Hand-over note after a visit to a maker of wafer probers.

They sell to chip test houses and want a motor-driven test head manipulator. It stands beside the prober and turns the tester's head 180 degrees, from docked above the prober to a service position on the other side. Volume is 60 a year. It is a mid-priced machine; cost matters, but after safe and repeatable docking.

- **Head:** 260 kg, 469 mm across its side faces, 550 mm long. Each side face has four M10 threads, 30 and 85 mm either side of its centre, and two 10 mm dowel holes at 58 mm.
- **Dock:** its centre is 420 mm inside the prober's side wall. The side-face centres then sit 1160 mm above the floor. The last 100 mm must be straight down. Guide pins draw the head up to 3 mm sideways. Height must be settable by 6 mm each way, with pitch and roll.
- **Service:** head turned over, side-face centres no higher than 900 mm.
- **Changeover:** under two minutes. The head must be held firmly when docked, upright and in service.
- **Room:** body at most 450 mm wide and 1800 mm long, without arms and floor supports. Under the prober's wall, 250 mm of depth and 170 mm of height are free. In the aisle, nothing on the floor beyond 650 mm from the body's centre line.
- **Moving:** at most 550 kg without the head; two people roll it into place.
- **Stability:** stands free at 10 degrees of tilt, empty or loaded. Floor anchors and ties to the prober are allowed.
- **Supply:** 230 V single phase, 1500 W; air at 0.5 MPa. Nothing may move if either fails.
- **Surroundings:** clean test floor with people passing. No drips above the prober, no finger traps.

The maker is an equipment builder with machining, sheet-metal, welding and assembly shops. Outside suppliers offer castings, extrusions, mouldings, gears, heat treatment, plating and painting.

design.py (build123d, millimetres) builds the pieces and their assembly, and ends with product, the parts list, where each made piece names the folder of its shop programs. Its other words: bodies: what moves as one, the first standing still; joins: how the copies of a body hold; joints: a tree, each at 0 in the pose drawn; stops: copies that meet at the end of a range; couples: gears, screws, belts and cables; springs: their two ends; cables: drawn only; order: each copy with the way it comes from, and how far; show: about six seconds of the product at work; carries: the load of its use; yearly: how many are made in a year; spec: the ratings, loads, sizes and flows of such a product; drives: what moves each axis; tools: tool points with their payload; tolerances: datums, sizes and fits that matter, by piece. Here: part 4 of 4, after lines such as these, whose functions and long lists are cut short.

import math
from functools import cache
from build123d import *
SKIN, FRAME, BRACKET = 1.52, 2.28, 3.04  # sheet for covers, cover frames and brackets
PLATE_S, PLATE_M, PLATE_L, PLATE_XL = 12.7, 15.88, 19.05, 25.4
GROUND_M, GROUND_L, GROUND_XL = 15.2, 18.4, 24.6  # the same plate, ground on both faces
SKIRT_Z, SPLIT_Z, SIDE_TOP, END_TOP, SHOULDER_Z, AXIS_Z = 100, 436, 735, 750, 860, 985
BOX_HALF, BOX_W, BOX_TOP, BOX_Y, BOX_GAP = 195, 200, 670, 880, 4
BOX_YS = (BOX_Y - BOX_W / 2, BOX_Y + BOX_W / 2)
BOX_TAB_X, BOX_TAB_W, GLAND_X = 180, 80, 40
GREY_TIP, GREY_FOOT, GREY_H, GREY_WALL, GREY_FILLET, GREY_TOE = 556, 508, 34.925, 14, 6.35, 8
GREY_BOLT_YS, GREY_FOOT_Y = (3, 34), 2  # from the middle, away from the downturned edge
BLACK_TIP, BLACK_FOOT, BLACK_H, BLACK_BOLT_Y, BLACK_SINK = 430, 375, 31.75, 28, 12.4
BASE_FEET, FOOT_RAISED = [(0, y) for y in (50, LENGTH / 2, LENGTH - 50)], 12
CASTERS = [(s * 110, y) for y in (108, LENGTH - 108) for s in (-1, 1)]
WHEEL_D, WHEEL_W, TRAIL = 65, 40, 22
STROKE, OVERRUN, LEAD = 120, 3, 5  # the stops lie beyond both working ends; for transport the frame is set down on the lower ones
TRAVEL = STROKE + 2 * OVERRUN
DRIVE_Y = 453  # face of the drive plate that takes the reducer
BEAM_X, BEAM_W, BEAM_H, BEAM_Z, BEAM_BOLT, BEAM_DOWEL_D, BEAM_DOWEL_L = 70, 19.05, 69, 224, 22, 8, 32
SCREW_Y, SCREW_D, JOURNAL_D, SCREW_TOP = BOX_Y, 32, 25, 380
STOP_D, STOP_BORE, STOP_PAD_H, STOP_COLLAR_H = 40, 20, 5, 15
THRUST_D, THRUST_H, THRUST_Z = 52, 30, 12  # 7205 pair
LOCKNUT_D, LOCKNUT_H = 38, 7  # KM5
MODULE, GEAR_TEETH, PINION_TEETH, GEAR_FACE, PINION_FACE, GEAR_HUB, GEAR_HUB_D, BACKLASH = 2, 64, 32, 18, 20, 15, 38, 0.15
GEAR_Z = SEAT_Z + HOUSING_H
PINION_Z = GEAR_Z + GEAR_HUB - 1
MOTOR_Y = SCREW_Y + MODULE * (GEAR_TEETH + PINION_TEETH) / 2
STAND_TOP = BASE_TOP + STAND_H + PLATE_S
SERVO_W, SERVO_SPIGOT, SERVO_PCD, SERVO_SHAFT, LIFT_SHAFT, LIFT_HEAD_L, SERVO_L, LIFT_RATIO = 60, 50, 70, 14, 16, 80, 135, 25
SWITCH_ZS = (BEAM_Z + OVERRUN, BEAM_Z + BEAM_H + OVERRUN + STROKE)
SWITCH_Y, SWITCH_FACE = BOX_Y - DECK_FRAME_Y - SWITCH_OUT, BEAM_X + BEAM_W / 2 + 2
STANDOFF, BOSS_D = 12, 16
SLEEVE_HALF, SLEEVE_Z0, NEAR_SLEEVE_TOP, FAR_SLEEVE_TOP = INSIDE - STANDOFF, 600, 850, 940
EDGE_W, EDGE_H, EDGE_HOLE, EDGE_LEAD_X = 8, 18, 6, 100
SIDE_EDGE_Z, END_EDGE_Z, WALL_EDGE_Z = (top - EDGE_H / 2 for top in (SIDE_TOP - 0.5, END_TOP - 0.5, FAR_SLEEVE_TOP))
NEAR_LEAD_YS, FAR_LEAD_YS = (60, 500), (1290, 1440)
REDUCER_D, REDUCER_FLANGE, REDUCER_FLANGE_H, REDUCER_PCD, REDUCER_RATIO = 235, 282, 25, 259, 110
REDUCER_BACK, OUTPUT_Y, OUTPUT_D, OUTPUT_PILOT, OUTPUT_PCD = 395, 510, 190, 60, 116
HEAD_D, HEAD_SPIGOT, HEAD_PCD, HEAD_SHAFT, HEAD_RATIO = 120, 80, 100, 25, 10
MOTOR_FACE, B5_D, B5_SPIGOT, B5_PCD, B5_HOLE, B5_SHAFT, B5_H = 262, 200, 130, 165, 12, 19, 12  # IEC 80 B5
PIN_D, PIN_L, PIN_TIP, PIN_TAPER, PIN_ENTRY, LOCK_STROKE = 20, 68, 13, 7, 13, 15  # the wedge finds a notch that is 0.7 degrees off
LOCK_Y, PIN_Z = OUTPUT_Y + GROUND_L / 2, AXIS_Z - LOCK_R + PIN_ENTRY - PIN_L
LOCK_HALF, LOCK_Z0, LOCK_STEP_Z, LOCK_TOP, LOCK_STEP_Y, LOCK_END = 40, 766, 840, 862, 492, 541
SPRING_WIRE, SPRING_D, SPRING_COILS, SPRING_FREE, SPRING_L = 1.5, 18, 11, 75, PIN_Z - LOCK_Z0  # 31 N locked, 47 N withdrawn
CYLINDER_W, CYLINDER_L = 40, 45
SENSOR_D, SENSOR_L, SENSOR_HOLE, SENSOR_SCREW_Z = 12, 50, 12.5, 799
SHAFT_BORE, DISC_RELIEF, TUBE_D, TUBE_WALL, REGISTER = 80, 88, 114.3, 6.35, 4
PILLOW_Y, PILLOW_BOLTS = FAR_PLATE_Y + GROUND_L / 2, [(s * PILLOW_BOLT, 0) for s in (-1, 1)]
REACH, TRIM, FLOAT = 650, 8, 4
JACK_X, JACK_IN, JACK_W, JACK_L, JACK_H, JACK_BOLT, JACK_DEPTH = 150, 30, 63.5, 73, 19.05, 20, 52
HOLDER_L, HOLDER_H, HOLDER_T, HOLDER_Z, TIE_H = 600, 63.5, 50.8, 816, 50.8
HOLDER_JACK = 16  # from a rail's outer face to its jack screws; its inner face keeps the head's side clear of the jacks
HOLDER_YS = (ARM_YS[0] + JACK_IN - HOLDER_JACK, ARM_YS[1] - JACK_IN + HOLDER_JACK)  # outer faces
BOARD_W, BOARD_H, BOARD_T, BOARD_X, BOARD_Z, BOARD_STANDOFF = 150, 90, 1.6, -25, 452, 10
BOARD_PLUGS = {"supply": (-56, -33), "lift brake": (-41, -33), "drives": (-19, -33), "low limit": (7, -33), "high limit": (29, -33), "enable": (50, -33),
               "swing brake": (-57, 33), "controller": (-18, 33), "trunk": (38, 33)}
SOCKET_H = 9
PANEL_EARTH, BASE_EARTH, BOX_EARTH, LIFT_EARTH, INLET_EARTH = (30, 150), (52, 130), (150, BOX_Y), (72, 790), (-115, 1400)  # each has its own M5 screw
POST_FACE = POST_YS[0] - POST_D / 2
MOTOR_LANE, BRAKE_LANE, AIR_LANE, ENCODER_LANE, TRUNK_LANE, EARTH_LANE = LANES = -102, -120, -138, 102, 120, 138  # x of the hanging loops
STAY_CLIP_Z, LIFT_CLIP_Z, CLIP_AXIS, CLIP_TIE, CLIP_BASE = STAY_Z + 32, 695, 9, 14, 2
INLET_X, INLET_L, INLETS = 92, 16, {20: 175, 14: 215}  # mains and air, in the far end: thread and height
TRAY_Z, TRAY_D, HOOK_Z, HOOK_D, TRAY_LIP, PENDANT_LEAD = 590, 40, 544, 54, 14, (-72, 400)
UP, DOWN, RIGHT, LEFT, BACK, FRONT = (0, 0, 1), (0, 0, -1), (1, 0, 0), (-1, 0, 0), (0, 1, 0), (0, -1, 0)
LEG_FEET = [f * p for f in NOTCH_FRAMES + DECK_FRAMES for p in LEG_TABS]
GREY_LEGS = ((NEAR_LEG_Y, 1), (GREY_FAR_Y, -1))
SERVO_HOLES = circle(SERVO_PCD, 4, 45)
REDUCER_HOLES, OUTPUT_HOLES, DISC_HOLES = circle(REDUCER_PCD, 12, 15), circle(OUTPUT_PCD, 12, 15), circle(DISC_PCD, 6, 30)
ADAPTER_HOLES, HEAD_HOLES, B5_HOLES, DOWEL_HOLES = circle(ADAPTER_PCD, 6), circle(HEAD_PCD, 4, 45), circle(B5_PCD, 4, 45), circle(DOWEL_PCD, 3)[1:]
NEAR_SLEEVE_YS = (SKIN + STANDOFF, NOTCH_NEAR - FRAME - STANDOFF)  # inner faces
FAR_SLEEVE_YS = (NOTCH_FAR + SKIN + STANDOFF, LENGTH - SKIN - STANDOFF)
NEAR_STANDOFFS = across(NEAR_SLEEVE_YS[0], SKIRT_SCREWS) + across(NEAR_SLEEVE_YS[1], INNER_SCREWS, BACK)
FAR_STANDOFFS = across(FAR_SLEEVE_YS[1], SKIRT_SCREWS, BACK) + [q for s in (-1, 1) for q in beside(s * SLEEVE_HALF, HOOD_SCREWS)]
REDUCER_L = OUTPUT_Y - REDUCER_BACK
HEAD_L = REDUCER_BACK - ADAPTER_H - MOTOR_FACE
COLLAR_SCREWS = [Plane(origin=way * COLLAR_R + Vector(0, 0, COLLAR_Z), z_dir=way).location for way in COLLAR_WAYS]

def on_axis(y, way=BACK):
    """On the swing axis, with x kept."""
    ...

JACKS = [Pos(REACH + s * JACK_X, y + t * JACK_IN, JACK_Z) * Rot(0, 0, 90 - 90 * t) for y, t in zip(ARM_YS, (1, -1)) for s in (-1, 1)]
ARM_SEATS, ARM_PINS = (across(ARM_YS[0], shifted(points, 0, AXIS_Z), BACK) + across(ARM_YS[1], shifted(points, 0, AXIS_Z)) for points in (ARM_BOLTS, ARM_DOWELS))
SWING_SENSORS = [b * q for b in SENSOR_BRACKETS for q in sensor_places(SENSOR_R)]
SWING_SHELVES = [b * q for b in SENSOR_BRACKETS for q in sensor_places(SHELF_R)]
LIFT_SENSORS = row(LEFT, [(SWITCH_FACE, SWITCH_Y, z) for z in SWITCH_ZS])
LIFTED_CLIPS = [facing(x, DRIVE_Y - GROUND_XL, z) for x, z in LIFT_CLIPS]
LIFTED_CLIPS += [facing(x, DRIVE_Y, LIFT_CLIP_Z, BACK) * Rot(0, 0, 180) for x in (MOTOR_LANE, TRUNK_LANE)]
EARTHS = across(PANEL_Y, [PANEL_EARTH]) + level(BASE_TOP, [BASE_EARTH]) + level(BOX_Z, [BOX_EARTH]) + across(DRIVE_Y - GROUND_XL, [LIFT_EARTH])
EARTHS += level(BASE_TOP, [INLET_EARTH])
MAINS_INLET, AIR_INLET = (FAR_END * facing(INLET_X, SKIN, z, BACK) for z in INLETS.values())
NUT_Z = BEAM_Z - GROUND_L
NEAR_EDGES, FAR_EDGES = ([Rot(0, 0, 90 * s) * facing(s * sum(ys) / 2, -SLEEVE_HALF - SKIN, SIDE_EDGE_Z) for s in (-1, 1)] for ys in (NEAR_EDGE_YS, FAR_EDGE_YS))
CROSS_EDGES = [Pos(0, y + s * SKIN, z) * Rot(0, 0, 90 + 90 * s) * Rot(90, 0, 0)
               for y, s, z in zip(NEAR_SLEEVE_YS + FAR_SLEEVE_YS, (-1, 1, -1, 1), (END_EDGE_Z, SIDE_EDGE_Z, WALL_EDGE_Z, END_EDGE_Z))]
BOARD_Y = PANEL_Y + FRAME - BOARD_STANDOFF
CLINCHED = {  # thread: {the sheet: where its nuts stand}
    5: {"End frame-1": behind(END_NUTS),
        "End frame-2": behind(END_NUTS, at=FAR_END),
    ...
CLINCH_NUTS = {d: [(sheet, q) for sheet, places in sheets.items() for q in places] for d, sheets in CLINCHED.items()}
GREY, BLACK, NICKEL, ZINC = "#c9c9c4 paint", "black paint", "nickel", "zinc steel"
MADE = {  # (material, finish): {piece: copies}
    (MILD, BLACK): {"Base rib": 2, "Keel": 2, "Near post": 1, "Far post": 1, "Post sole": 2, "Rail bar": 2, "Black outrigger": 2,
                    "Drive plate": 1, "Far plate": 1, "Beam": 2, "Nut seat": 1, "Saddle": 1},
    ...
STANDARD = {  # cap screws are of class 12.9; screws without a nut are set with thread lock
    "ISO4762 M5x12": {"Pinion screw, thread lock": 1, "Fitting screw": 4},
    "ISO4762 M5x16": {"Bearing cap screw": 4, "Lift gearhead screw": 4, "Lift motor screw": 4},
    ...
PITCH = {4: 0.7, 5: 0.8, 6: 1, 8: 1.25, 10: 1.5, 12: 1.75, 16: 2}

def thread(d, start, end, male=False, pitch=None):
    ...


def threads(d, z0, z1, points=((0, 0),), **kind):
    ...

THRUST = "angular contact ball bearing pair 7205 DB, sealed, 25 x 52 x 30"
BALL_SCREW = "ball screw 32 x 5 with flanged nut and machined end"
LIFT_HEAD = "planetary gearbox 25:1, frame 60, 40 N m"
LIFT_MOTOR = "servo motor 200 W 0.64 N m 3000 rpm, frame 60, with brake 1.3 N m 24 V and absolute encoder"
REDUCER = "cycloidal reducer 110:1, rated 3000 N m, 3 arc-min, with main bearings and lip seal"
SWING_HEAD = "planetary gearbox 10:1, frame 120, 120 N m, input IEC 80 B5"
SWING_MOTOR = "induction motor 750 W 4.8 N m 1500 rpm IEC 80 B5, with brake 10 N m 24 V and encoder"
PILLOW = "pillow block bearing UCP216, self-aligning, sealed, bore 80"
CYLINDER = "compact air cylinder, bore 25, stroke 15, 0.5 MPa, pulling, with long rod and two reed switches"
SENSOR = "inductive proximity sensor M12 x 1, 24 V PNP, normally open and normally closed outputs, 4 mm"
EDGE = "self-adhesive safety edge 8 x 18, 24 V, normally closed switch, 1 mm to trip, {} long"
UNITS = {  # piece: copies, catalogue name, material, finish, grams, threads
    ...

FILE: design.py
    "Screw bearing inner ring": (1, THRUST, "steel", "steel", 120, []),
    "Screw locknut": (1, "bearing locknut KM5, M25 x 1.5, with thread lock", "steel", "blackened steel", 28, threads(JOURNAL_D, 0, LOCKNUT_H, pitch=1.5)),
    "Ball screw": (1, BALL_SCREW, "steel", "steel", 1510, threads(JOURNAL_D, -THRUST_H - LOCKNUT_H - 3, -THRUST_H + 1, male=True, pitch=1.5)),
    "Ball nut": (1, BALL_SCREW, "steel", "steel", 720, []),
    "Stop collar": (4, "threaded clamp collar M16, 40 x 15", "steel", "blackened steel", 120, threads(16, 0, STOP_COLLAR_H)),
    "Stop pad": (4, "polyurethane washer 20 x 40 x 5, 90 Shore A", "TPU", "#d9822b plastic", 6, []),
    "Lift gearhead": (1, LIFT_HEAD, "steel", "dark grey paint", 900, threads(5, 0, 12, SERVO_HOLES) + threads(5, LIFT_HEAD_L, LIFT_HEAD_L - 12, SERVO_HOLES)),
    "Lift gearhead output": (1, LIFT_HEAD, "steel", "steel", 220, threads(5, PINION_Z - STAND_TOP, PINION_Z - STAND_TOP + 14)),
    "Lift gearhead input": (1, LIFT_HEAD, "steel", "steel", 120, []),
    "Pinion washer": (1, "shaft end washer 5.3 x 22 x 2", "steel", ZINC, 6, []),
    "Lift motor": (1, LIFT_MOTOR, "aluminium", BLACK, 1150, []),
    "Lift rotor": (1, LIFT_MOTOR, "steel", "steel", 350, []),
    "Reducer case": (1, REDUCER, "steel", "dark grey paint", 19000, threads(8, 0, 20, ADAPTER_HOLES)),
    "Reducer output": (1, REDUCER, "steel", "steel", 15000, threads(12, REDUCER_L, REDUCER_L - 26, OUTPUT_HOLES)),
    "Reducer input": (1, REDUCER, "steel", "steel", 1300, []),
    "Swing gearhead": (1, SWING_HEAD, "steel", "dark grey paint", 6200, threads(10, 0, 15, B5_HOLES) + threads(8, HEAD_L, HEAD_L - 16, HEAD_HOLES)),
    "Swing gearhead output": (1, SWING_HEAD, "steel", "steel", 1100, []),
    "Swing gearhead input": (1, SWING_HEAD, "steel", "steel", 600, []),
    "Swing motor": (1, SWING_MOTOR, "aluminium", "#44607c paint", 12500, []),
    "Swing rotor": (1, SWING_MOTOR, "steel", "steel", 3600, []),
    "Pillow block": (1, PILLOW, "cast iron", "#44607c paint", 6300, []),
    "Pillow block insert": (1, PILLOW, "steel", "steel", 2800, [thread(12, q.position, (q * Pos(0, 0, -12)).position) for q in COLLAR_SCREWS]),
    "Lock cylinder": (1, CYLINDER, "aluminium", "aluminium", 130, []),
    "Lock piston": (1, CYLINDER, "steel", "steel", 90, threads(8, SPRING_L, SPRING_L + 12, male=True)),
    "Swing buffer": (2, "polyurethane buffer 12 x 12 with M4 stud", "TPU", "#d9822b plastic", 3, threads(4, 0, -6, male=True)),
    "Float ring": (8, "rubber ring spring 28 x 48 x 20, 50 Shore A", "rubber NR", "black rubber", 27, []),
    "Sleeve standoff": (10, "weld boss M5, 16 x 12, with pilot", "mild steel S235", GREY, 15, threads(5, 0, STANDOFF)),
    "Near safety edge": (2, EDGE.format(551), "rubber EPDM", "black rubber", 70, []),
    "Far safety edge": (2, EDGE.format(233), "rubber EPDM", "black rubber", 30, []),
    "Cross safety edge": (4, EDGE.format(293), "rubber EPDM", "black rubber", 38, []),
    "Swing sensor": (4, SENSOR, "brass", NICKEL, 30, threads(SENSOR_D, 0, -SENSOR_L, male=True, pitch=1)),
    "Lift limit sensor": (2, SENSOR, "brass", NICKEL, 30, threads(SENSOR_D, 0, -SENSOR_L, male=True, pitch=1)),
    "Lock valve": (1, "solenoid valve 3/2, normally closed, 24 V 1 W", "aluminium", "aluminium", 90, []),
    "Junction box": (1, "sensor junction box, 12 sockets M8", "PA6", "#e0b020 plastic", 90, []),
    "Main breaker": (1, "circuit breaker 2 poles 230 V 10 A", "PA6", "#2a3038 plastic", 380, []),
    "Mains filter": (1, "mains filter 250 V 10 A", "steel", ZINC, 300, []),
    "Power supply": (1, "power supply 230 V to 24 V 100 W", "aluminium", "aluminium", 340, []),
    "Contactor": (2, "contactor 12 A, coil 24 V with suppressor", "PA6", "light grey plastic", 330, []),
    "Safety relay": (1, "safety relay, 2 channels, 24 V", "PA6", "#e0b020 plastic", 210, []),
    "Controller": (1, "programmable controller 24 V, 24 inputs, 14 outputs, RS-485", "ABS", "dark grey plastic", 420, []),
    "Earth lug": (5, "ring terminal M5 for the earth core", "copper", "tin", 0.6, []),
    "Earth toothed washer": (5, "toothed lock washer DIN 6798 A 5.3", "steel", ZINC, 0.26, []),
    "Cable clip": (12, "screw-on cable tie mount M5, with tie", "PA6", "black plastic", 1.2, []),
    "Inverter": (1, "vector inverter 230 V 750 W 5 A, with encoder input", "ABS", "dark grey plastic", 1100, []),
    "Servo drive": (1, "servo drive 230 V 200 W 1.6 A", "ABS", "dark grey plastic", 800, []),
    "Braking resistor": (1, "braking resistor 200 ohm 100 W, aluminium clad, with thermal cut-out", "aluminium", "aluminium", 240, []),
    "Box spacer": (4, "spacer ring 5.5 x 16 x 4", "steel", "blackened steel", 6, []),
    "Blind grommet": (8, "blind cable grommet for a 22 mm hole", "rubber", "black rubber", 12, []),
    "Deck grommet": (2, "open cable grommet for a 64 mm hole", "rubber", "black rubber", 14, []),
    "Duct grommet": (2, "membrane cable grommet for a 110 x 60 cut-out", "rubber", "black rubber", 18, []),
    "Lead grommet": (2, "strain relief grommet for a 22 mm hole", "rubber", "black rubber", 12, []),
    "Blank grommet": (1, "blind cable grommet for a 22 mm hole in 1.5 mm sheet", "rubber", "black rubber", 12, []),
    "Pendant": (1, "pendant with emergency stop button and 4 hold-to-run buttons, 24 V, with 3.5 m lead", "ABS", "dark grey plastic", 380, []),
    "Prober plug": (1, "interlock plug to the prober, 15 poles", "ABS", "#1f6fc0 plastic", 50, []),
    "Rating plate": (1, "self-adhesive rating plate 100 x 72", "aluminium", "aluminium", 10, []),
}
PIECES, COUNT = {}, {}
for (material, finish), names in MADE.items():
    PIECES |= {name: {"folder": name.lower().replace(" ", "_"), "material": material, "finish": finish} for name in names}
    COUNT |= names
PIECES["Base plate"]["threads"] = threads(16, 0, PLATE_M, BASE_FEET)
PIECES["Near outrigger"]["threads"], PIECES["Far outrigger"]["threads"] = (threads(16, 0, -GREY_WALL, [(GREY_FOOT, s * GREY_FOOT_Y)]) for y, s in GREY_LEGS)
PIECES["Black outrigger"]["threads"] = threads(16, 0, -BLACK_H, [(-BLACK_FOOT, 0)])
PIECES["Holder rail"]["threads"] = [thread(16, *[(s * JACK_X, y - HOLDER_H / 2, HOLDER_JACK) for y in (0, JACK_DEPTH - 4)]) for s in (-1, 1)]
for size, names in STANDARD.items():
    bright = [name for name in names if size.startswith("ISO7380") or name.split()[0] in ("Caster", "Disc", "Arm", "Jack", "Foot")]
    PIECES |= {name: {"bought": size} | ({"finish": NICKEL} if name in bright else {}) for name in names}
    COUNT |= names
for name, (COUNT[name], bought, material, finish, grams, tapped) in UNITS.items():
    PIECES[name] = {"bought": bought, "material": material, "finish": finish, "grams": grams} | ({"threads": tapped} if tapped else {})


def every(*names):
    """All copies of each piece; a name with a number stands for that copy."""
    return [copy for name in names for copy in ([f"{name}-{k + 1}" for k in range(COUNT[name])] if name in COUNT else [name])]


def some(name, first, last, step=1):
    return [f"{name}-{k}" for k in range(first, last + 1, step)]


def put(way, travel, *names):
    return {"put": every(*names), "from": list(way), "travel": travel}


def each(way, travel, *names):
    """One copy at a time, where there is little room."""
    return [put(way, travel, copy) for copy in every(*names)]


def axis_of(place, way=1):
    return tuple(round(way * v, 5) + 0 for v in place.z_axis.direction)


def end_on(names, places, travel, way=1):
    """One copy at a time, each along its own axis."""
    return [put(axis_of(q, way), travel, copy) for copy, q in zip(names, places, strict=True)]


def group(name, first, *steps):
    return {"group": name, "steps": [{"put": every(*first)}, *steps]}


def nuts_of(*sheets):
    """The clinch nuts of these sheets, and their places."""
    return {f"M{d} clinch nut-{k}": q for d, nuts in CLINCH_NUTS.items() for k, (sheet, q) in enumerate(nuts, 1) if sheet in sheets}


def clinched(sheet, *steps):
    """A group that begins with a sheet and its clinch nuts."""
    nuts = nuts_of(sheet)
    sides = dict.fromkeys(map(axis_of, nuts.values()))
    return group(sheet, [sheet], *[put(way, 5, *[nut for nut, q in nuts.items() if axis_of(q) == way]) for way in sides], *steps)


def earth(k):
    return [put(axis_of(EARTHS[k - 1]), 10, f"Earth {part}-{k}") for part in ("toothed washer", "lug", "screw")]


def pairs(join, firsts, seconds):
    return [[a, b, join] for a, b in zip(firsts, seconds, strict=True)]


def to_one(join, firsts, second):
    return [[a, second, join] for a in every(*firsts)]


FIXED, LIFTED = "frame", "lifting frame"


def lead(d, finish, corners, lifted=()):
    """A cable along straight runs with round bends; the corners in lifted ride on the lifting frame."""
    points, bodies = [Vector(*p) for p in (*corners, *lifted)], [FIXED] * len(corners) + [LIFTED] * len(lifted)
    ways = [(b - a).normalized() for a, b in zip(points, points[1:])]
    stops = [(bodies[0], points[0], ways[0])]
    for body, corner, before, after in zip(bodies[1:], points[1:], ways, ways[1:]):
        run = 3.6 * d * math.tan(math.radians(before.get_angle(after)) / 2) + 1
        stops += [(body, corner - before * run, before), (body, corner + after * run, after)]
    stops.append((bodies[-1], points[-1], ways[-1]))
    return {"d": d, "finish": finish, "through": [[body, [round(v, 1) for v in at], [round(v, 3) for v in way]] for body, at, way in stops]}


def loop(x, y):
    """The hanging bight that takes up the lift's stroke."""
    return [(x, LOOP_Y, 290), (x, y, 290)]


def riser(x, z):
    """Up from that height, and over the cable stay to its clip."""
    return [(x, RISER_Y, z), (x, RISER_Y, LOOP_TOP), (x, LOOP_Y, LOOP_TOP)]


def tail(place):
    """Straight out of a sensor's back."""
    return [tuple((place * Pos(0, 0, -SENSOR_L - out)).position) for out in (0, 20)]


def inward(inlet, by):
    """Straight out of an inlet's back."""
    return [tuple((inlet * Pos(0, 0, INLET_L + out)).position) for out in (0, by)]

def jumper(side, y, wall, z):
    """From the safety edge along a side, round the sleeve's inside, to the one across it."""
    x, turn = side * EDGE_LEAD_X, wall + math.copysign(16, y - wall)
    return lead(3, SIGNAL, [], [(side * (SLEEVE_HALF + SKIN), y, SIDE_EDGE_Z), (x, y, SIDE_EDGE_Z), (x, turn, z), (x, wall, z)])


def along_beam(aside, y):
    """From the junction box down the drive plate, and on top of a beam as far as y."""
    x, z = BEAM_X + aside, BEAM_Z + BEAM_H + 2
    return [(x + 15, 464, 736), (x + 15, 464, 330), (x, 490, z), (x, y, z)]


def plug(name, out):
    """From a socket of the interlock board, straight out to y = out."""
    x, z = BOARD_X + BOARD_PLUGS[name][0], BOARD_Z + BOARD_PLUGS[name][1]
    return [(x, BOARD_Y - BOARD_T - SOCKET_H, z), (x, out, z)]


LOOP_Y, RISER_Y, LOOP_TOP, TERMINAL_Z = POST_FACE + CLIP_AXIS, 250, 560, AXIS_Z + 111
MOTOR_SIDE_Y, LOCK_SIDE_Y, JUNCTION_Y = DRIVE_Y - GROUND_XL - CLIP_AXIS, DRIVE_Y + CLIP_AXIS, DRIVE_Y + 22
SENSOR_TAILS = [tail(q) for q in SWING_SENSORS]
COIL = [(x, 2 * k - 44, z) for k, (x, z) in enumerate(5 * [(-72, 550), (72, 550), (72, 430), (-72, 430)])][:-1]  # the pendant's lead on its hook
POWER, SIGNAL, BLUE, EARTH = "black rubber", "grey rubber", "#1f6fc0 plastic", "green plastic"
# 230 V 6.5 A: mains inlet, main breaker, filter, two contactors in series, inverter and servo drive.
# Earth: inlet, electrical plate, base, box floor and drive plate each have a lead and a screw; the covers are earthed through their screws, whose seats are bare.
# 24 V 4.2 A: power supply, fused on the interlock board; it feeds controller, safety relay, sensors, safety edges, valve and both brakes.
# Swing motor 3.5 A (7 A peak): inverter, 1.5 mm2 screened; its encoder returns to the inverter; the braking resistor hangs on the inverter.
# Lift motor 1.6 A (5 A peak): servo drive, 0.75 mm2 screened; its absolute encoder returns to the servo drive.
# Swing brake 0.9 A, lift brake 0.3 A, lock valve 0.05 A: relays K1, K2 and K3 of the board, switched by the controller, fed through the safety relay.
# Air 0.5 MPa: inlet, 6 mm tube, lock valve, 4 mm tube. Air draws the pin; without air or current its spring sends it in.
# Four swing sensors, the cylinder's two reed switches and the eight safety edges, in series: junction box, trunk, board, controller.
# Two lift limit sensors: board, controller. The board's own lead to the drives stops the lift at each end, lets it down only with the pin in
# and the edges free, and holds the swing to a creep while the pin is in (enough to unload it) and within 15 degrees of each end.
# Docking: the last 10 at 1 mm/s; the prober's docking switch, or 500 N less on the lift's motor, ends the descent.
# Pendant: its stop button opens both channels of the safety relay, which drops both contactors, both brakes and the valve; its buttons go to the controller.
# The fixed runs are tied in bundles to the frames that they pass; only the clips of the moving loops are drawn
CABLES = [
    # mains and earth
    lead(8, POWER, [*inward(MAINS_INLET, 50), (-95, 1360, 112), (-95, 290, 112), (-141, 215, 145), (-141, 70, 145), (14, 62, 190), (14, 62, 276)]),
    lead(3, EARTH, [*inward(MAINS_INLET, 16), (INLET_EARTH[0], 1440, 108), (INLET_EARTH[0], INLET_EARTH[1] + 5, 108)]),
    lead(3, EARTH, [(35, 163, 150), (52, 163, 150), (52, 156, 108), (52, 135, 108)]),
    lead(3, EARTH, [(57, 131, 108), (132, 131, 108), (132, 215, 108), (87, 285, 108), (87, 790, 108), (100, 878, 108), (100, 878, 495),
                    (118, 878, 495), (130, BOX_Y, 469), (145, BOX_Y, 469)]),
    lead(3, EARTH, [(57, 128, 108), (135, 128, 108), *riser(EARTH_LANE, 108)],
         [*loop(EARTH_LANE, MOTOR_SIDE_Y), (EARTH_LANE, MOTOR_SIDE_Y, 540), (TRUNK_LANE, MOTOR_SIDE_Y, 640), (TRUNK_LANE, MOTOR_SIDE_Y, 735),
          (110, 426.3, LIFT_EARTH[1]), (77, 426.3, LIFT_EARTH[1])]),
    lead(5, POWER, [(14, 62, 362), (14, 62, 395), (60, 62, 395), (60, 62, 262), (68, 146, 262), (68, 146, 222.5)]),
    lead(5, POWER, [(102, 146, 222.5), (102, 146, 284)]),
    lead(5, POWER, [(84, 135, 354), (84, 135, 390), (-84, 135, 390), (-84, 135, 354)]),
    lead(4, POWER, [(85, 145, 222.5), (85, 145, 246), (-22, 148, 246), (-22, 148, 226)]),
    lead(8, POWER, [(-106, 130, 284), (-106, 130, 250), (-142, 75, 250), (-142, 75, 180), (-142, 215, 180), (-85, 300, 131),
                    (-85, 790, 131), (-94, 870, 131), (-94, 870, 500), (-94, 834, 500)]),
    lead(6, POWER, [(-135, 834, 570), (-135, 937.5, 570)]),
    lead(4, POWER, [(-27.5, 800, 520), (-12, 800, 520), (-12, 800, 480), (5, 800, 480)]),
    # swing motor, its brake and its encoder
    lead(8, POWER, [(-108, 834, 530), (-108, 882, 530), (-108, 882, 124), (-94, 790, 124), (-94, 400, 124), *riser(MOTOR_LANE, 124)],
         [*loop(MOTOR_LANE, MOTOR_SIDE_Y), (MOTOR_LANE, MOTOR_SIDE_Y, 745), (-120, 335, 860), (-120, 335, 1020),
          (-25, 310, TERMINAL_Z), (-25, 177, TERMINAL_Z)]),
    lead(5, SIGNAL, [*plug("swing brake", 120), (-138, 120, 500), (-138, 215, 500), (BRAKE_LANE, 260, LOOP_TOP), (BRAKE_LANE, LOOP_Y, LOOP_TOP)],
         [*loop(BRAKE_LANE, MOTOR_SIDE_Y), (BRAKE_LANE, MOTOR_SIDE_Y, 745), (-132, 352, 860), (-132, 352, 1030),
          (-8, 335, TERMINAL_Z + 30), (-8, 290, TERMINAL_Z), (-8, 177, TERMINAL_Z)]),
    lead(6, SIGNAL, [(-40, 834, 500), (-40, 866, 500), (95, 866, 500), (95, 866, 124), (94, 400, 124), *riser(ENCODER_LANE, 124)],
         [*loop(ENCODER_LANE, MOTOR_SIDE_Y), (ENCODER_LANE, MOTOR_SIDE_Y, 745), (120, 335, 860), (120, 335, 1020),
          (60, 310, 1085), (60, -38, 1085), (15.5, -38, 1012)]),
    # lift motor, its encoder and its brake
    lead(6, POWER, [(-94, 937.5, 510), (-94, 898, 510), (-94, 898, 436), (-12, 898, 436), (-12, 898, 380), (-12, MOTOR_Y - SERVO_W / 2, 380)]),
    lead(5, SIGNAL, [(-45, 937.5, 510), (-45, 896, 510), (92, 896, 510), (92, 896, 436), (8, 915, 436), (8, 915, 396), (8, MOTOR_Y - SERVO_W / 2, 396)]),
    lead(4, SIGNAL, [*plug("lift brake", 72), (-150, 72, 419), (-150, 230, 419), (-150, 230, 136), (-95, 300, 136), (-95, 790, 136),
                     (-128, 850, 136), (-128, 940, 136), (-128, 940, 445), (0, MOTOR_Y, 445), (0, MOTOR_Y, STAND_TOP + LIFT_HEAD_L + SERVO_L)]),
    # 24 V and control
    lead(4, SIGNAL, [(-55, 146, 226), (-55, 146, 248), (-55, 112, 280), (-55, 112, 380), *plug("supply", 112)[::-1]]),
    lead(6, SIGNAL, [*plug("controller", 122), (-43, 122, 532)]),
    lead(4, SIGNAL, [*plug("enable", 128), (25, 128, 460), (76, 128, 460)]),
    lead(5, SIGNAL, [*plug("drives", 56), (-150, 56, 408), (-150, 242, 408), (-150, 242, 148), (-95, 312, 146), (-95, 800, 146),
                     (-110, 866, 146), (-110, 866, 550), (-110, 937.5, 550)]),
    lead(4, SIGNAL, [(82, 112, 407.5), (82, 112, 390), (104, 122, 372), (104, 122, 354)]),
    lead(4, SIGNAL, [(84, 98, 407.5), (84, 98, 388), (-104, 120, 388), (-104, 120, 354)]),
    lead(4, SIGNAL, [(84, 130, 502.5), (84, 130, 560), (35, 130, 560)]),
    lead(6, SIGNAL, [(35, 146, 590), (140, 146, 590), (140, 205, 590), (140, 205, 112), (94, 290, 112), (94, 790, 112),
                     (112, 872, 112), (112, 872, 545), (-27.5, 815, 545)]),
    lead(5, SIGNAL, [(-60, 834, 585), (-60, 937.5, 585)]),
    # pendant, and the prober's interlock
    lead(6, POWER, [(100, 140, 480), (128, 140, 480), (128, 28, 480), (-72, 28, 480), (-72, 28, 400), (-72, -46, 400), *COIL,
                    (-112, -6, 430), (-112, -19, TRAY_Z + 31), (-85, -19, TRAY_Z + 31)]),
    lead(6, BLUE, [(35, 132, 605), (148, 132, 590), (148, 226, 570), (130, 226, 140), (94, 310, 136), (94, 790, 136), (106, 898, 136),
                  (106, 898, 590), (GLAND_X, BOX_YS[1], 600), (GLAND_X, BOX_YS[1], 705), (-60, 960, 700), (-105, 930, 690),
                  (-105, 900, 683), (-105, 851, 683)]),
    # sensors and valve
    lead(4, SIGNAL, [*plug("low limit", 48), (146, 48, 400), (146, 230, 400), (146, 230, 146), (92, 310, 146), (92, 580, 146), (152, 610, 180),
                     (152, SWITCH_Y - 35, SWITCH_ZS[0]), *tail(LIFT_SENSORS[0])[::-1]]),
    lead(4, SIGNAL, [*plug("high limit", 40), (152, 40, 410), (152, 238, 410), (152, 238, 152), (84, 305, 152), (84, 575, 152), (152, 590, 200),
                     (152, 590, SWITCH_ZS[1]), *tail(LIFT_SENSORS[1])[::-1]]),
    lead(7, SIGNAL, [*plug("trunk", 100), (50, 100, 535), (133, 100, 535), (133, 215, 535), (TRUNK_LANE, 265, LOOP_TOP), (TRUNK_LANE, LOOP_Y, LOOP_TOP)],
         [*loop(TRUNK_LANE, LOCK_SIDE_Y), (TRUNK_LANE, LOCK_SIDE_Y, 736)]),
    lead(3, SIGNAL, [], [(-90, 470, 784), (-90, 470, 812), (-60, 488, 790), (-60, 488, 750), (50, 488, 750), (75, 468, 760)]),
    *[lead(3, SIGNAL, [], [(CYLINDER_W / 2, LOCK_Y - 12, z), (85, LOCK_Y - 12, z), (85, JUNCTION_Y, z)]) for z in (741, 753)],
    *[lead(3, SIGNAL, [], [back, (x, y, z), (x, JUNCTION_Y, z)]) for back, (x, y, z) in SENSOR_TAILS[:2]],
    *[lead(3, SIGNAL, [], [back, (x, y, z), (x, y, low), (lane, y, low), (lane, 492, low), (lane, 492, 752), (lane, JUNCTION_Y, 752)])
      for (back, (x, y, z)), low, lane in zip(SENSOR_TAILS[2:], (708, 701), (98, 110))],
    # safety edges: one loop round each tower, from the junction box and back
    lead(3, SIGNAL, [], [(120, JUNCTION_Y, 742), (120, NEAR_LEAD_YS[1], SIDE_EDGE_Z), (SLEEVE_HALF + SKIN, NEAR_LEAD_YS[1], SIDE_EDGE_Z)]),
    *[jumper(s, NEAR_LEAD_YS[0], NEAR_SLEEVE_YS[0] - SKIN, END_EDGE_Z) for s in (-1, 1)],
    jumper(-1, NEAR_LEAD_YS[1], NEAR_SLEEVE_YS[1] + SKIN, SIDE_EDGE_Z),
    lead(3, SIGNAL, [], [(EDGE_LEAD_X, NEAR_SLEEVE_YS[1] + SKIN, SIDE_EDGE_Z), (EDGE_LEAD_X, 520, SIDE_EDGE_Z), (104, 495, 741), (104, JUNCTION_Y, 741)]),
    lead(3, SIGNAL, [], [*along_beam(0, FAR_LEAD_YS[0]), (BEAM_X, FAR_LEAD_YS[0], SIDE_EDGE_Z), (SLEEVE_HALF + SKIN, FAR_LEAD_YS[0], SIDE_EDGE_Z)]),
    *[jumper(s, FAR_LEAD_YS[1], FAR_SLEEVE_YS[1] + SKIN, END_EDGE_Z) for s in (-1, 1)],
    jumper(-1, FAR_LEAD_YS[0], FAR_SLEEVE_YS[0] - SKIN, WALL_EDGE_Z),
    lead(3, SIGNAL, [], [*along_beam(4, 1284), (BEAM_X + 4, 1284, 780), (EDGE_LEAD_X, 1284, 860), (EDGE_LEAD_X, 1284, WALL_EDGE_Z),
                         (EDGE_LEAD_X, FAR_SLEEVE_YS[0] - SKIN, WALL_EDGE_Z)]),
    # air
    lead(6, BLUE, [*inward(AIR_INLET, 50), (-100, 1380, 143), (-85, 1310, 143), (-85, 440, 143), (AIR_LANE, 380, 200), *riser(AIR_LANE, 200)],
         [*loop(AIR_LANE, LOCK_SIDE_Y), (AIR_LANE, LOCK_SIDE_Y, 540), (MOTOR_LANE, LOCK_SIDE_Y, 640), (MOTOR_LANE, LOCK_SIDE_Y, 756)]),
    lead(4, BLUE, [], [(-100, DRIVE_Y + 26, 760), (-100, LOCK_Y - 14, 760), (-CYLINDER_W / 2, LOCK_Y - 14, 760)]),
]

# ================================================================ bodies, joints, order
NEAR_SLEEVES, FAR_SLEEVES = ["Near left sleeve-1", "Near right sleeve-1"], ["Far left sleeve-1", "Far right sleeve-1"]
BODIES = {
    FIXED: [],
    LIFTED: every("Guide block", "Drive plate", "Far plate", "Beam", "Nut seat", "Saddle", "Block shim", "Near block screw", "Far block screw",
                  "Block washer", "Beam dowel", "Near beam screw", "Far beam screw", "Nut seat screw", "Saddle screw", "Stop pad",
                  "Ball nut", "Flange screw", "Flange nut", "Reducer case", "Reducer screw", "Motor adapter", "Adapter screw",
                  "Swing gearhead", "Swing gearhead screw", "Swing motor", "Swing motor screw",
                  "Lock block", "Lock block screw", "Lock block dowel", "Lock key", "Lock spring", "Lock cylinder", "Cylinder screw", "Swing buffer",
                  "Sensor bracket", "Sensor bracket screw", "Swing sensor", "Swing sensor nut", "Lock valve", "Junction box", "Fitting screw",
                  *some("Cable clip", 7, 12), *some("Clip screw", 7, 12), "Earth toothed washer-4", "Earth lug-4", "Earth screw-4",
                  "Pillow shim", "Pillow block", "Pillow block washer", "Pillow block screw",
                  *NEAR_SLEEVES, *FAR_SLEEVES, "Sleeve standoff", "Sleeve screw", *nuts_of("Pivot face-1", "Shoulder-1", "Hood rim-1"),
                  "Near safety edge", "Far safety edge", "Cross safety edge",
                  "Pivot face", "Pivot face screw", "Pivot wrap", "Shoulder", "Pivot cover screw", "Drive wrap", "Drive end", "Drive cover screw",
                  "Hood wrap", "Hood end", "Hood rim", "Hood upper face", "Upper face screw", "Hood screw"),
    "arms": every("Reducer output", "Lock disc", "Hub", "Hub dowel", "Hub screw", "Crank", "Shaft disc", "Shaft tube", "Stub shaft",
                  "Disc washer", "Disc screw", "Disc nut", "Pillow block insert", "Collar screw", "Arm", "Arm washer", "Arm screw",
                  "Stub screw", "Near crank dowel", "Far crank dowel", "Arm dowel",
                  "Jack block", "Jack block screw", "Float ring", "Jack sleeve", "Cable bracket", "Cable bracket screw"),
    "head holder": every("Holder rail", "Holder tie", "Tie screw", "Catch pin"),
    **{f"jack {k}": [f"Jack screw-{k}", f"Jack collar-{k}"] for k in range(1, 5)},
    **{f"lock nut {k}": [f"Jack lock nut-{k}"] for k in range(1, 5)},
    "reducer shaft": every("Reducer input", "Swing gearhead output"),
    "swing rotor": every("Swing gearhead input", "Swing rotor"),
    "lock pin": every("Lock pin", "Lock piston"),  # screwed together with thread lock
    "ball screw": every("Ball screw", "Screw gear", "Screw bearing inner ring", "Screw locknut"),
    "lift pinion": every("Lift pinion", "Lift gearhead output", "Pinion washer", "Pinion screw, thread lock"),
    "lift rotor": every("Lift gearhead input", "Lift rotor"),
    **{f"caster {part} {k}": [f"Caster {part}-{k}"] for part in ("fork", "wheel") for k in range(1, 5)},
}


def hinge(name, on, at, axis, moves=None):
    return {"name": name, "type": "hinge", "on": on, "moves": moves or name, "at": list(at), "axis": list(axis)}


def slide(name, on, moves, at, low, high, axis=UP):
    return {"name": name, "type": "slide", "on": on, "moves": moves, "at": list(at), "axis": list(axis), "range": [low, high]}


def locked(k):
    """A jack screw keeps its setting by its lock nut, drawn up against the holder."""
    return {"holds_by": [f"Jack lock nut-{k}", f"Holder rail-{(k + 1) // 2}"]}


ON_AXIS, JACK_TURN = (0, OUTPUT_Y, AXIS_Z), 360 * TRIM / PITCH[16]
UNLOCKED = {"after": {f"lock nut {k}": JACK_TURN for k in range(1, 5)}}
JOINTS = [
    slide("lift", FIXED, LIFTED, (0, SCREW_Y, NUT_Z), 0, TRAVEL),
    hinge("swing", LIFTED, ON_AXIS, FRONT, "arms") | {"range": [0, 180], "after": {"lock": LOCK_STROKE}},  # 0: service side; 180: over the prober
    slide("lock", LIFTED, "lock pin", (0, LOCK_Y, PIN_Z), 0, LOCK_STROKE, DOWN),  # 0: in its notch, at a swing of 0, 90 or 180
    # all four jack screws turned alike; turned unlike they set pitch and roll, and the holder's float in its rubber rings is no joint
    slide("head trim", "arms", "head holder", (REACH, HOLDER_YS[0], HOLDER_Z), -TRIM, TRIM) | locked(1) | UNLOCKED,
    *[hinge(f"jack {k}", "arms", q.position, UP) | {"range": [-JACK_TURN, JACK_TURN]} | locked(k) | UNLOCKED for k, q in enumerate(JACKS, 1)],
    *[hinge(f"lock nut {k}", f"jack {k}", q.position, DOWN) | {"type": "screw", "pitch": PITCH[16], "range": [0, JACK_TURN]} | locked(k)
      for k, q in enumerate(JACKS, 1)],
    hinge("reducer shaft", LIFTED, ON_AXIS, FRONT),
    hinge("swing rotor", LIFTED, (0, MOTOR_FACE, AXIS_Z), FRONT),
    hinge("ball screw", FIXED, (0, SCREW_Y, GEAR_Z), UP),
    hinge("lift pinion", FIXED, (0, MOTOR_Y, STAND_TOP), UP),
    hinge("lift rotor", FIXED, (0, MOTOR_Y, STAND_TOP + LIFT_HEAD_L), UP),
    *[hinge(f"caster fork {k}", FIXED, (x, y, 75), UP) for k, (x, y) in enumerate(CASTERS, 1)],
    *[hinge(f"caster wheel {k}", f"caster fork {k}", (x + TRAIL, y, WHEEL_D / 2), BACK) for k, (x, y) in enumerate(CASTERS, 1)],
]
COUPLES = [
    {"follows": "reducer shaft", "drive": "swing", "ratio": -REDUCER_RATIO, "between": ["Reducer input-1", "Reducer output-1"], "unit": True},
    {"follows": "swing rotor", "drive": "reducer shaft", "ratio": HEAD_RATIO, "between": ["Swing gearhead input-1", "Swing gearhead output-1"], "unit": True},
    {"follows": "ball screw", "drive": "lift", "ratio": -360 / LEAD, "between": ["Ball screw-1", "Ball nut-1"], "unit": True},
    {"follows": "lift pinion", "drive": "ball screw", "ratio": -GEAR_TEETH / PINION_TEETH, "between": ["Lift pinion-1", "Screw gear-1"]},
    {"follows": "lift rotor", "drive": "lift pinion", "ratio": LIFT_RATIO, "between": ["Lift gearhead input-1", "Lift gearhead output-1"], "unit": True},
    {"follows": "head trim", "drive": "jack 1", "ratio": -PITCH[16] / 360, "between": ["Holder rail-1", "Jack screw-1"]},
    *[{"follows": f"jack {k}", "drive": "head trim", "ratio": -360 / PITCH[16], "between": [f"Jack screw-{k}", f"Holder rail-{(k + 1) // 2}"]} for k in (2, 3, 4)],
]
STANDOFF_SLEEVES = 2 * NEAR_SLEEVES + [FAR_SLEEVES[q.position.X > 0] for q in FAR_STANDOFFS]
JOINS = [
    *to_one("weld", ["Base rib", "Keel"], "Base plate-1"),  # MIG fillets; the base, each post and the shaft get their seats after welding
    *pairs("weld", every("Rail bar", "Post sole"), 2 * every("Near post", "Far post")),
    *to_one("weld", ["Shaft disc"], "Shaft tube-1"),
    *pairs("weld", every("Sleeve standoff"), STANDOFF_SLEEVES),  # TIG, round the pilot
    ["Shoulder-1", "Pivot wrap-1", "weld"],  # TIG, ground flush
    ["Drive end-1", "Drive wrap-1", "weld"],
    ["Pendant holder-1", "Upper end panel-1", "weld"],
    *to_one("weld", ["Hood end", "Hood rim"], "Hood wrap-1"),
    *pairs("weld", every("Box side"), every("Box hood")),
    *pairs("glue", every("Box window"), every("Box hood")),  # acrylic transfer tape
    *pairs("glue", every("Foot pad"), every("Levelling foot") + some("Low levelling foot", 1, 2)),
    ["Rating plate-1", "Upper end panel-1", "glue"],
    *to_one("glue", ["Stop pad"], "Nut seat-1"),
    *pairs("glue", every("Near safety edge", "Far safety edge"), NEAR_SLEEVES + FAR_SLEEVES),
    *[[edge, half, "glue"] for edge, halves in zip(every("Cross safety edge"), 2 * [NEAR_SLEEVES] + 2 * [FAR_SLEEVES]) for half in halves],
    # clinch parts are squeezed into their sheets, and the dowels are m6 in H7: all drawn at the size of their holes
    *[[nut, sheet, "press"] for sheet in CLINCHED[5] | CLINCHED[4] for nut in nuts_of(sheet)],
    *to_one("press", ["Board standoff"], "Electrical plate-1"),
    *to_one("press", ["Duct standoff"], "Left side panel-1"),
    *to_one("press", ["Post dowel"], "Base plate-1"),
    *pairs("press", every("Beam dowel"), 2 * every("Beam")),
    *to_one("press", ["Lock block dowel"], "Drive plate-1"),
    ["Lock key-1", "Lock block-1", "press"],
    *pairs("press", every("Near crank dowel", "Far crank dowel"), every("Shaft disc")),
    *pairs("press", every("Arm dowel"), sorted(2 * every("Crank"))),
    *pairs("press", every("Catch pin"), sorted(2 * every("Holder rail"))),
    *to_one("snap", ["Blind grommet"], "Box floor-1"),
    *to_one("snap", ["Duct grommet"], "Left side panel-1"),
    *pairs("snap", every("Blank grommet", "Lead grommet"), every("Box hood", "Breaker panel")),
    ["Pendant-1", "Pendant holder-1", "rests"],
    ["Prober plug-1", "Box hood-1", "rests"],
]


def sleeve_group(name):
    standoffs = zip(every("Sleeve standoff"), NEAR_STANDOFFS + FAR_STANDOFFS, STANDOFF_SLEEVES)
    return group(name, [name], *[put(axis_of(q), 15, copy) for copy, q, holder in standoffs if holder == name])


FOOT_PARTS = {  # what goes on each foot before it is screwed in
    "Levelling foot-1": ["Foot lock nut-1", "Foot pad-1"], "Levelling foot-2": ["Foot lock nut-2", "Foot pad-2"],
    "Low levelling foot-1": ["Foot lock nut-3", "Foot pad-3"], "Low levelling foot-2": ["Foot lock nut-4", "Foot pad-4"],
    "Long levelling foot-1": ["Foot nut-1"], "Long levelling foot-2": ["Foot nut-2"],
}
ORDER = [
    # fixed frame
    {"put": ["Base plate-1"]},
    put(DOWN, 40, "Keel"),
    put(UP, 60, "Base rib"),
    group("near post", ["Post sole-1"], put(UP, 20, "Near post"), put(BACK, 30, "Rail bar-1")),
    group("far post", ["Post sole-2"], put(UP, 20, "Far post"), put(FRONT, 30, "Rail bar-2")),
    put(UP, 20, "Post dowel"),
    *each(UP, 30, "@near post", "@far post"),
    put(UP, 35, "Post screw"),
    put(DOWN, 40, "Near outrigger", "Far outrigger", "Black outrigger"),
    put(DOWN, 50, "Outrigger screw", "Long outrigger screw"),
    *[put(DOWN, 30, f"Caster plate-{k}", f"Caster fork-{k}", f"Caster wheel-{k}") for k in range(1, 5)],
    *each(DOWN, 20, "Caster screw"),
    *[group(foot, [foot], *[put(UP, 95, part) if "nut" in part else put(DOWN, 10, part) for part in parts]) for foot, parts in FOOT_PARTS.items()],
    *each(DOWN, 90, *[f"@{foot}" for foot in FOOT_PARTS], "Low levelling foot-3"),
    *earth(2),
    *earth(5),
    # lift
    put(BACK, 30, "Guide rail-1"),
    put(FRONT, 30, "Guide rail-2"),
    put(BACK, 40, *some("Rail screw", 1, 8)),
    put(FRONT, 40, *some("Rail screw", 9, 16)),
    put(UP, 620, "Guide block-1", "Guide block-3"),
    put(UP, 270, "Guide block-2", "Guide block-4"),
    put(UP, 20, "Stop rod"),
    put(UP, 290, "Stop rod nut"),
    put(UP, 210, *some("Stop collar", 1, 2)),
    clinched("Cable stay-1", put(BACK, 10, *some("Cable clip", 1, 6)), put(BACK, 10, *some("Clip screw", 1, 6))),
    put(FRONT, 30, "@Cable stay-1"),
    put(FRONT, 10, *some("Stay screw", 1, 2)),
    group("screw bearing", ["Bearing housing"],
          put(UP, 35, "Screw bearing outer ring", "Screw bearing inner ring"), put(UP, 10, "Bearing cap"), put(UP, 20, "Bearing cap screw")),
    group("screw unit", ["Ball screw", "Ball nut"], put(DOWN, 85, "Screw gear"), put(DOWN, 55, "@screw bearing"), put(DOWN, 20, "Screw locknut")),
    put(UP, 30, "@screw unit"),
    *each(UP, 110, "Housing screw"),
    group("lift gear motor", ["Lift gearhead", "Lift gearhead output", "Lift gearhead input"],
          put(DOWN, 45, "Motor plate"), put(DOWN, 20, "Lift gearhead screw"),
          put(DOWN, 25, "Lift pinion"), put(DOWN, 10, "Pinion washer"), put(DOWN, 15, "Pinion screw, thread lock"),
          put(UP, 35, "Lift motor", "Lift rotor"), put(UP, 20, "Lift motor screw")),
    put(UP, 20, "Motor pillar"),
    put(UP, 60, "@lift gear motor"),
    put(UP, 115, "Pillar screw"),
    group("lifting frame", ["Drive plate"],
          put(BACK, 30, "Beam"), put(BACK, 30, "Far plate"), put(FRONT, 50, "Near beam screw"), put(BACK, 40, "Far beam screw"),
          put(FRONT, 45, *some("Beam dowel", 1, 2)), put(BACK, 40, *some("Beam dowel", 3, 4)),
          put(DOWN, 30, "Nut seat"), put(DOWN, 40, "Nut seat screw"), put(DOWN, 10, *some("Stop pad", 1, 2)), put(UP, 10, *some("Stop pad", 3, 4)),
          put(UP, 30, "Saddle"), put(UP, 30, "Saddle screw")),
    put(UP, 650, "@lifting frame"),
    put(UP, 40, *some("Stop collar", 3, 4)),
    put(BACK, 10, *some("Block washer", 1, 8)),
    put(BACK, 40, "Near block screw"),
    *each(FRONT, 80, *some("Block washer", 9, 16)),
    {"put": every("Block shim"), "path": [[0, 0, 115], [130, 0, 0]]},
    *each(FRONT, 80, "Far block screw"),
    *each(RIGHT, 150, "Flange nut-5", "Flange nut-6", "Flange nut-1", "Flange nut-4"),
    *each(LEFT, 150, "Flange nut-2", "Flange nut-3"),
    put(UP, 45, "Flange screw"),
    *end_on(some("Cable clip", 7, 12), LIFTED_CLIPS, 10),
    *end_on(some("Clip screw", 7, 12), LIFTED_CLIPS, 10),
    *earth(4),
    # switchgear
    clinched("Breaker bracket-1"),
    clinched("Electrical plate-1",
             put(BACK, 15, "Board standoff"), put(FRONT, 20, "Interlock board"), put(FRONT, 10, "Board screw"),
             put(FRONT, 20, "@Breaker bracket-1"), put(FRONT, 10, "Breaker bracket screw"),
             put(FRONT, 20, "Main breaker", "Mains filter", "Power supply", "Contactor", "Safety relay", "Controller"),
             put(FRONT, 10, "Switchgear screw"), *earth(1)),
    {"put": ["@Electrical plate-1"], "path": [[0, 0, 10], [0, -40, 0], [0, 0, 600]]},
    *[{"put": [copy], "path": [[0, 0, 15], [0, 40, 0], [260, 0, 0]]} for copy in every("Electrical plate screw")],
    put(FRONT, 10, *some("Stay screw", 3, 4)),
    # swing drive and lock
    put(BACK, 70, "Reducer case", "Reducer output", "Reducer input"),
    *each(BACK, 50, "Reducer screw"),
    group("swing gear motor", ["Swing gearhead", "Swing gearhead output", "Swing gearhead input"],
          put(BACK, 65, "Motor adapter"), put(BACK, 40, "Swing gearhead screw")),
    put(FRONT, 40, "@swing gear motor"),
    *each(FRONT, 42, "Adapter screw"),
    put(FRONT, 45, "Swing motor", "Swing rotor"),
    *each(FRONT, 26, "Swing motor screw"),
    *each(BACK, 30, "Lock valve", "Junction box"),
    *each(BACK, 80, "Fitting screw"),
    group("lock unit", ["Lock cylinder", "Lock piston"],
          put(UP, 60, "Lock spring"), put(UP, 20, "Lock pin"), put(UP, 120, "Lock block"), put(DOWN, 60, "Cylinder screw"), put(BACK, 20, "Lock key"),
          put(RIGHT, 15, "Sensor bracket-1"), put(RIGHT, 15, *some("Sensor bracket screw", 1, 2)), put(RIGHT, 20, "Swing buffer-1"),
          put(LEFT, 15, "Sensor bracket-2"), put(LEFT, 15, *some("Sensor bracket screw", 3, 4)), put(LEFT, 20, "Swing buffer-2"),
          *end_on(every("Swing sensor"), SWING_SENSORS, 22, -1),
          *end_on(some("Swing sensor nut", 1, 4), SWING_SHELVES, 17), *end_on(some("Swing sensor nut", 5, 8), SWING_SHELVES, 32, -1)),
    put(BACK, 90, "@lock unit"),
    put(FRONT, 55, "Lock block screw"),
    put(FRONT, 50, "Lock block dowel"),
    group("pinned hub", ["Hub"], put(FRONT, 30, "Lock disc"), put(FRONT, 60, "Hub dowel")),
    put(BACK, 40, "@pinned hub"),
    put(BACK, 80, "Hub screw"),
    # sleeves and cover frames
    *[sleeve_group(name) for name in NEAR_SLEEVES + FAR_SLEEVES],
    *[put(way, 150, f"@{name}") for way, name in zip(2 * (LEFT, RIGHT), NEAR_SLEEVES + FAR_SLEEVES)],
    put(LEFT, 15, *some("Sleeve screw", 1, 5)),
    put(RIGHT, 15, *some("Sleeve screw", 6, 10)),
    *[clinched(sheet) for sheet in every("Near notch frame", "Far notch frame", "Deck frame", "End frame", "Pivot face")],
    {"put": ["@Near notch frame-1"], "path": [[0, 40, 0], [0, 0, 1100]]},
    {"put": ["@Far notch frame-1"], "path": [[0, -40, 0], [0, 0, 1100]]},
    *each(UP, 400, "@Deck frame-1", "@Deck frame-2"),
    *[{"put": [copy], "path": [[0, 0, 20], [0, 60 * way, 0], [math.copysign(80, q.position.X), 0, 0]]}
      for copy, q, way in zip(some("Frame screw", 5, 12), LEG_FEET, (-1, -1, 1, 1, 1, 1, -1, -1))],
    *[group(f"limit sensor {k}", [f"Switch bracket-{k}"], put(RIGHT, 30, f"Lift limit sensor-{k}"),
            put(LEFT, 25, f"Lift sensor nut-{k}"), put(RIGHT, 30, f"Lift sensor nut-{k + 2}")) for k in (1, 2)],
    *each(RIGHT, 90, "@limit sensor 1", "@limit sensor 2"),
    put(FRONT, 12, "Switch bracket screw"),
    put(FRONT, 200, "@End frame-1"),
    put(BACK, 200, "@End frame-2"),
    *each(UP, 70, *some("Frame screw", 1, 4)),
    put(BACK, 20, "Mains inlet", "Air inlet"),
    put(FRONT, 15, "Mains inlet nut", "Air inlet nut"),
    *end_on(every("Near safety edge", "Far safety edge", "Cross safety edge"), NEAR_EDGES + FAR_EDGES + CROSS_EDGES, 15),
    put(BACK, 20, "Near notch panel"),
    put(FRONT, 20, "Far notch panel"),
    put(BACK, 70, "@Pivot face-1"),
    put(BACK, 10, *some("Notch panel screw", 1, 4), "Pivot face screw"),
    put(FRONT, 10, *some("Notch panel screw", 5, 10)),
    # shaft
    put(BACK, 25, "Crank-1"),
    put(UP, 70, "Pillow shim"),
    group("shaft weldment", ["Shaft disc-2"], put(FRONT, 20, "Shaft tube"), put(FRONT, 20, "Shaft disc-1")),
    group("pivot shaft", ["@shaft weldment"],
          put(BACK, 20, "Crank-2"), put(BACK, 25, "Stub shaft"), put(BACK, 30, "Stub screw"),
          *each(FRONT, 10, *some("Disc washer", 7, 12)), *each(FRONT, 65, *some("Disc screw", 7, 12)),
          put(BACK, 25, "Disc nut"), put(FRONT, 40, "Far crank dowel"), put(BACK, 110, "Pillow block", "Pillow block insert")),
    {"put": ["@pivot shaft"], "path": [[0, REGISTER + 0.5, 0], [0, 0, 400]]},
    put(BACK, 55, "Near crank dowel"),
    *each(BACK, 10, *some("Disc washer", 1, 6)),
    *each(BACK, 65, *some("Disc screw", 1, 6)),
    put(UP, 10, "Pillow block washer"),
    put(UP, 65, "Pillow block screw"),
    *end_on(every("Collar screw"), [on_axis(PILLOW_Y) * q for q in COLLAR_SCREWS], 15),
    # deck and drive box
    put(UP, 30, "Deck"),
    put(UP, 10, "Box spacer", "Deck grommet"),
    clinched("Box floor-1", put(DOWN, 10, "Blind grommet"), put(UP, 20, "Inverter", "Servo drive", "Braking resistor"), put(UP, 10, "Drive screw"), *earth(3)),
    put(UP, 30, "@Box floor-1"),
    put(UP, 20, "Box floor screw"),
    *[clinched(f"Box hood-{k}", put(way, 20, f"Box side-{k}"), put(RIGHT, 20, f"Box window-{k}"), put(UP, 10, grommet))
      for k, way, grommet in ((1, FRONT, "Blank grommet-1"), (2, BACK, "Lead grommet-1"))],
    *each(UP, 170, "@Box hood-1", "@Box hood-2"),
    put(DOWN, 12, "Box hood screw"),
    put(UP, 20, "Prober plug"),
    # arms and head holder
    put(BACK, 20, "Arm-1"),
    put(FRONT, 20, "Arm-2"),
    *end_on(every("Arm dowel"), ARM_PINS, 35),
    put(BACK, 10, *some("Arm washer", 1, 6)),
    put(FRONT, 10, *some("Arm washer", 7, 12)),
    put(BACK, 40, *some("Arm screw", 1, 6)),
    put(FRONT, 40, *some("Arm screw", 7, 12)),
    group("holder", ["Holder rail-1"],
          put(BACK, 20, "Holder tie"), put(BACK, 20, "Holder rail-2"), put(FRONT, 65, *some("Tie screw", 1, 4)), put(BACK, 65, *some("Tie screw", 5, 8))),
    # each collar is run down until its sleeves meet, eased until the screw turns, and set with thread lock
    *[group(f"jack {k}", [f"Jack block-{k}"], put(UP, 10, f"Float ring-{k}"), put(DOWN, 10, f"Float ring-{k + 4}"),
            put(UP, 30, f"Jack sleeve-{k}"), put(DOWN, 30, f"Jack sleeve-{k + 4}"), put(DOWN, 125, f"Jack screw-{k}"),
            put(UP, 65, f"Jack collar-{k}"), put(UP, 50, f"Jack lock nut-{k}")) for k in range(1, 5)],
    *each(DOWN, 110, *[f"@jack {k}" for k in range(1, 5)]),
    put(DOWN, 40, "Jack block screw"),
    put(UP, 80, "@holder"),
    put(FRONT, 55, *some("Catch pin", 1, 2)),
    put(BACK, 55, *some("Catch pin", 3, 4)),
    # covers
    clinched("Shoulder-1"),
    group("pivot cover", ["Pivot wrap"], put(FRONT, 300, "@Shoulder-1")),
    put(FRONT, 640, "@pivot cover"),
    clinched("Hood rim-1"),
    group("far hood", ["Hood wrap"],
          put(BACK, 20, "Hood end"), put(FRONT, 20, "@Hood rim-1"), put(FRONT, 20, "Hood upper face"), put(FRONT, 10, "Upper face screw")),
    put(UP, 380, "@far hood"),
    put(UP, 20, "Cable bracket"),
    put(UP, 10, "Cable bracket screw"),
    group("left side", ["Left side panel"], put(RIGHT, 25, "Duct standoff"), put(LEFT, 10, "Duct grommet")),
    put(LEFT, 30, "@left side"),
    put(LEFT, 30, "Left tower panel", "Far tower panel-2"),
    *each(RIGHT, 30, "Right side panel", "Right tower panel", "Far tower panel-1"),
    put(FRONT, 160, "Left corner cover-1", "Right corner cover-1"),
    put(BACK, 160, "Left corner cover-2", "Right corner cover-2"),
    group("rated panel", ["Upper end panel-1"], put(FRONT, 20, "Pendant holder"), put(FRONT, 10, "Rating plate")),
    put(FRONT, 20, "@rated panel"),
    group("lead panel", ["Breaker panel"], put(FRONT, 10, "Lead grommet-2")),
    put(FRONT, 20, "@lead panel"),
    put(UP, 20, "Pendant"),
    put(BACK, 25, "Upper end panel-2", "Rear panel"),
    put(FRONT, 10, *some("End panel screw", 1, 8), *some("Pivot cover screw", 1, 2)),
    put(BACK, 10, *some("End panel screw", 9, 16), *some("Hood screw", 1, 2)),
    put(LEFT, 10, "Left panel screw", *some("Corner cover screw", 1, 2), *some("Corner cover screw", 7, 8)),
    put(RIGHT, 10, "Right panel screw", *some("Corner cover screw", 3, 6)),
    put(LEFT, 10, *some("Pivot cover screw", 3, 4), *some("Hood screw", 3, 4)),
    put(RIGHT, 10, *some("Pivot cover screw", 5, 6), *some("Hood screw", 5, 6)),
    put(LEFT, 30, "Duct cover"),
    put(LEFT, 10, "Duct screw"),
    group("drive cover", ["Drive wrap"], put(FRONT, 130, "Drive end")),
    put(FRONT, 350, "@drive cover"),
    put(UP, 10, "Drive cover screw"),
]

product = {
    "name": "Wafer prober test head manipulator",
    "yearly": 60,
    "pieces": PIECES,
    "bodies": BODIES,
    "joins": JOINS,
    "joints": JOINTS,
    "couples": COUPLES,
    "stops": [
        {"joint": "lift", "at": 0, "between": ["Stop pad-1", "Stop collar-1"]},
        {"joint": "lift", "at": TRAVEL, "between": ["Stop pad-3", "Stop collar-3"]},
        {"joint": "lock", "at": 0, "between": ["Lock piston-1", "Lock cylinder-1"]},
        {"joint": "lock", "at": LOCK_STROKE, "between": ["Lock piston-1", "Lock cylinder-1"]},
        *[{"joint": "head trim", "at": s * TRIM, "between": ["Catch pin-1", "Arm-1"]} for s in (-1, 1)],
    ],
    "springs": [{"copy": "Lock spring-1", "from": [LIFTED, [0, LOCK_Y, LOCK_Z0]], "to": ["lock pin", [0, LOCK_Y, PIN_Z]]}],
    "drives": [  # the servo drive limits the lift to these forces: motor and gearing could give four times as much
        {"joint": "lift", "by": ["Lift motor-1", "Lift rotor-1"], "rated": 7800, "peak": 12000, "speed": 5, "brake": True},
        {"joint": "swing", "by": ["Swing motor-1", "Swing rotor-1"], "rated": 2500, "peak": 4000, "speed": 8.2, "brake": True},
        {"joint": "lock", "by": ["Lock cylinder-1", "Lock piston-1"], "rated": 170, "peak": 189, "speed": 100},  # 0.5 MPa on the ring round the rod
    ],
    "tools": [{"on": "Holder rail-1", "at": [REACH, sum(HOLDER_YS) / 2, HOLDER_Z], "payload_kg": 260}],  # the head's centre
    "carries": [{"on": every("Holder rail"), "newtons": 2550}],  # the test head; it is fitted once the feet are down and level, and the grey outriggers anchored
    "tolerances": {
        "Drive plate": {"general": "ISO 2768-mK", "datums": [[0, 140, 0], [REDUCER_D / 2, 0, GROUND_XL / 2]],
                        "features": [{"at": [0, 0, GROUND_XL / 2], "d": REDUCER_D, "size": "H8"}]},
        # the dowel holes get their last reaming at assembly, with the frame's beams or both arms level on the surface table
        "together": [["Lock disc", "Hub"], ["Lock block", "Drive plate"], ["Beam", "Drive plate"], ["Beam", "Far plate"],
                     ["Hub", "Crank"], ["Crank", "Shaft disc"], ["Arm", "Crank"]],
    },
    "cables": CABLES,
    "order": ORDER,
    "show": [
        {"move": {"lift": OVERRUN + STROKE}, "seconds": 0.9},
        {"move": {"lock": LOCK_STROKE}, "seconds": 0.2},
        {"move": {"swing": 180}, "seconds": 2},
        {"move": {"lock": 0}, "seconds": 0.2},
        {"move": {"lift": OVERRUN}, "seconds": 0.9},
        {"move": {"lift": OVERRUN + STROKE}, "seconds": 0.6},
        {"move": {"lock": LOCK_STROKE}, "seconds": 0.2},
        {"move": {"swing": 0}, "seconds": 1.4},
        {"move": {"lock": 0}, "seconds": 0.2},
        {"move": {"lift": OVERRUN}, "seconds": 0.6},
    ],
    "spec": {"grams": 500000, "volts": 230, "watts": 1500},
}
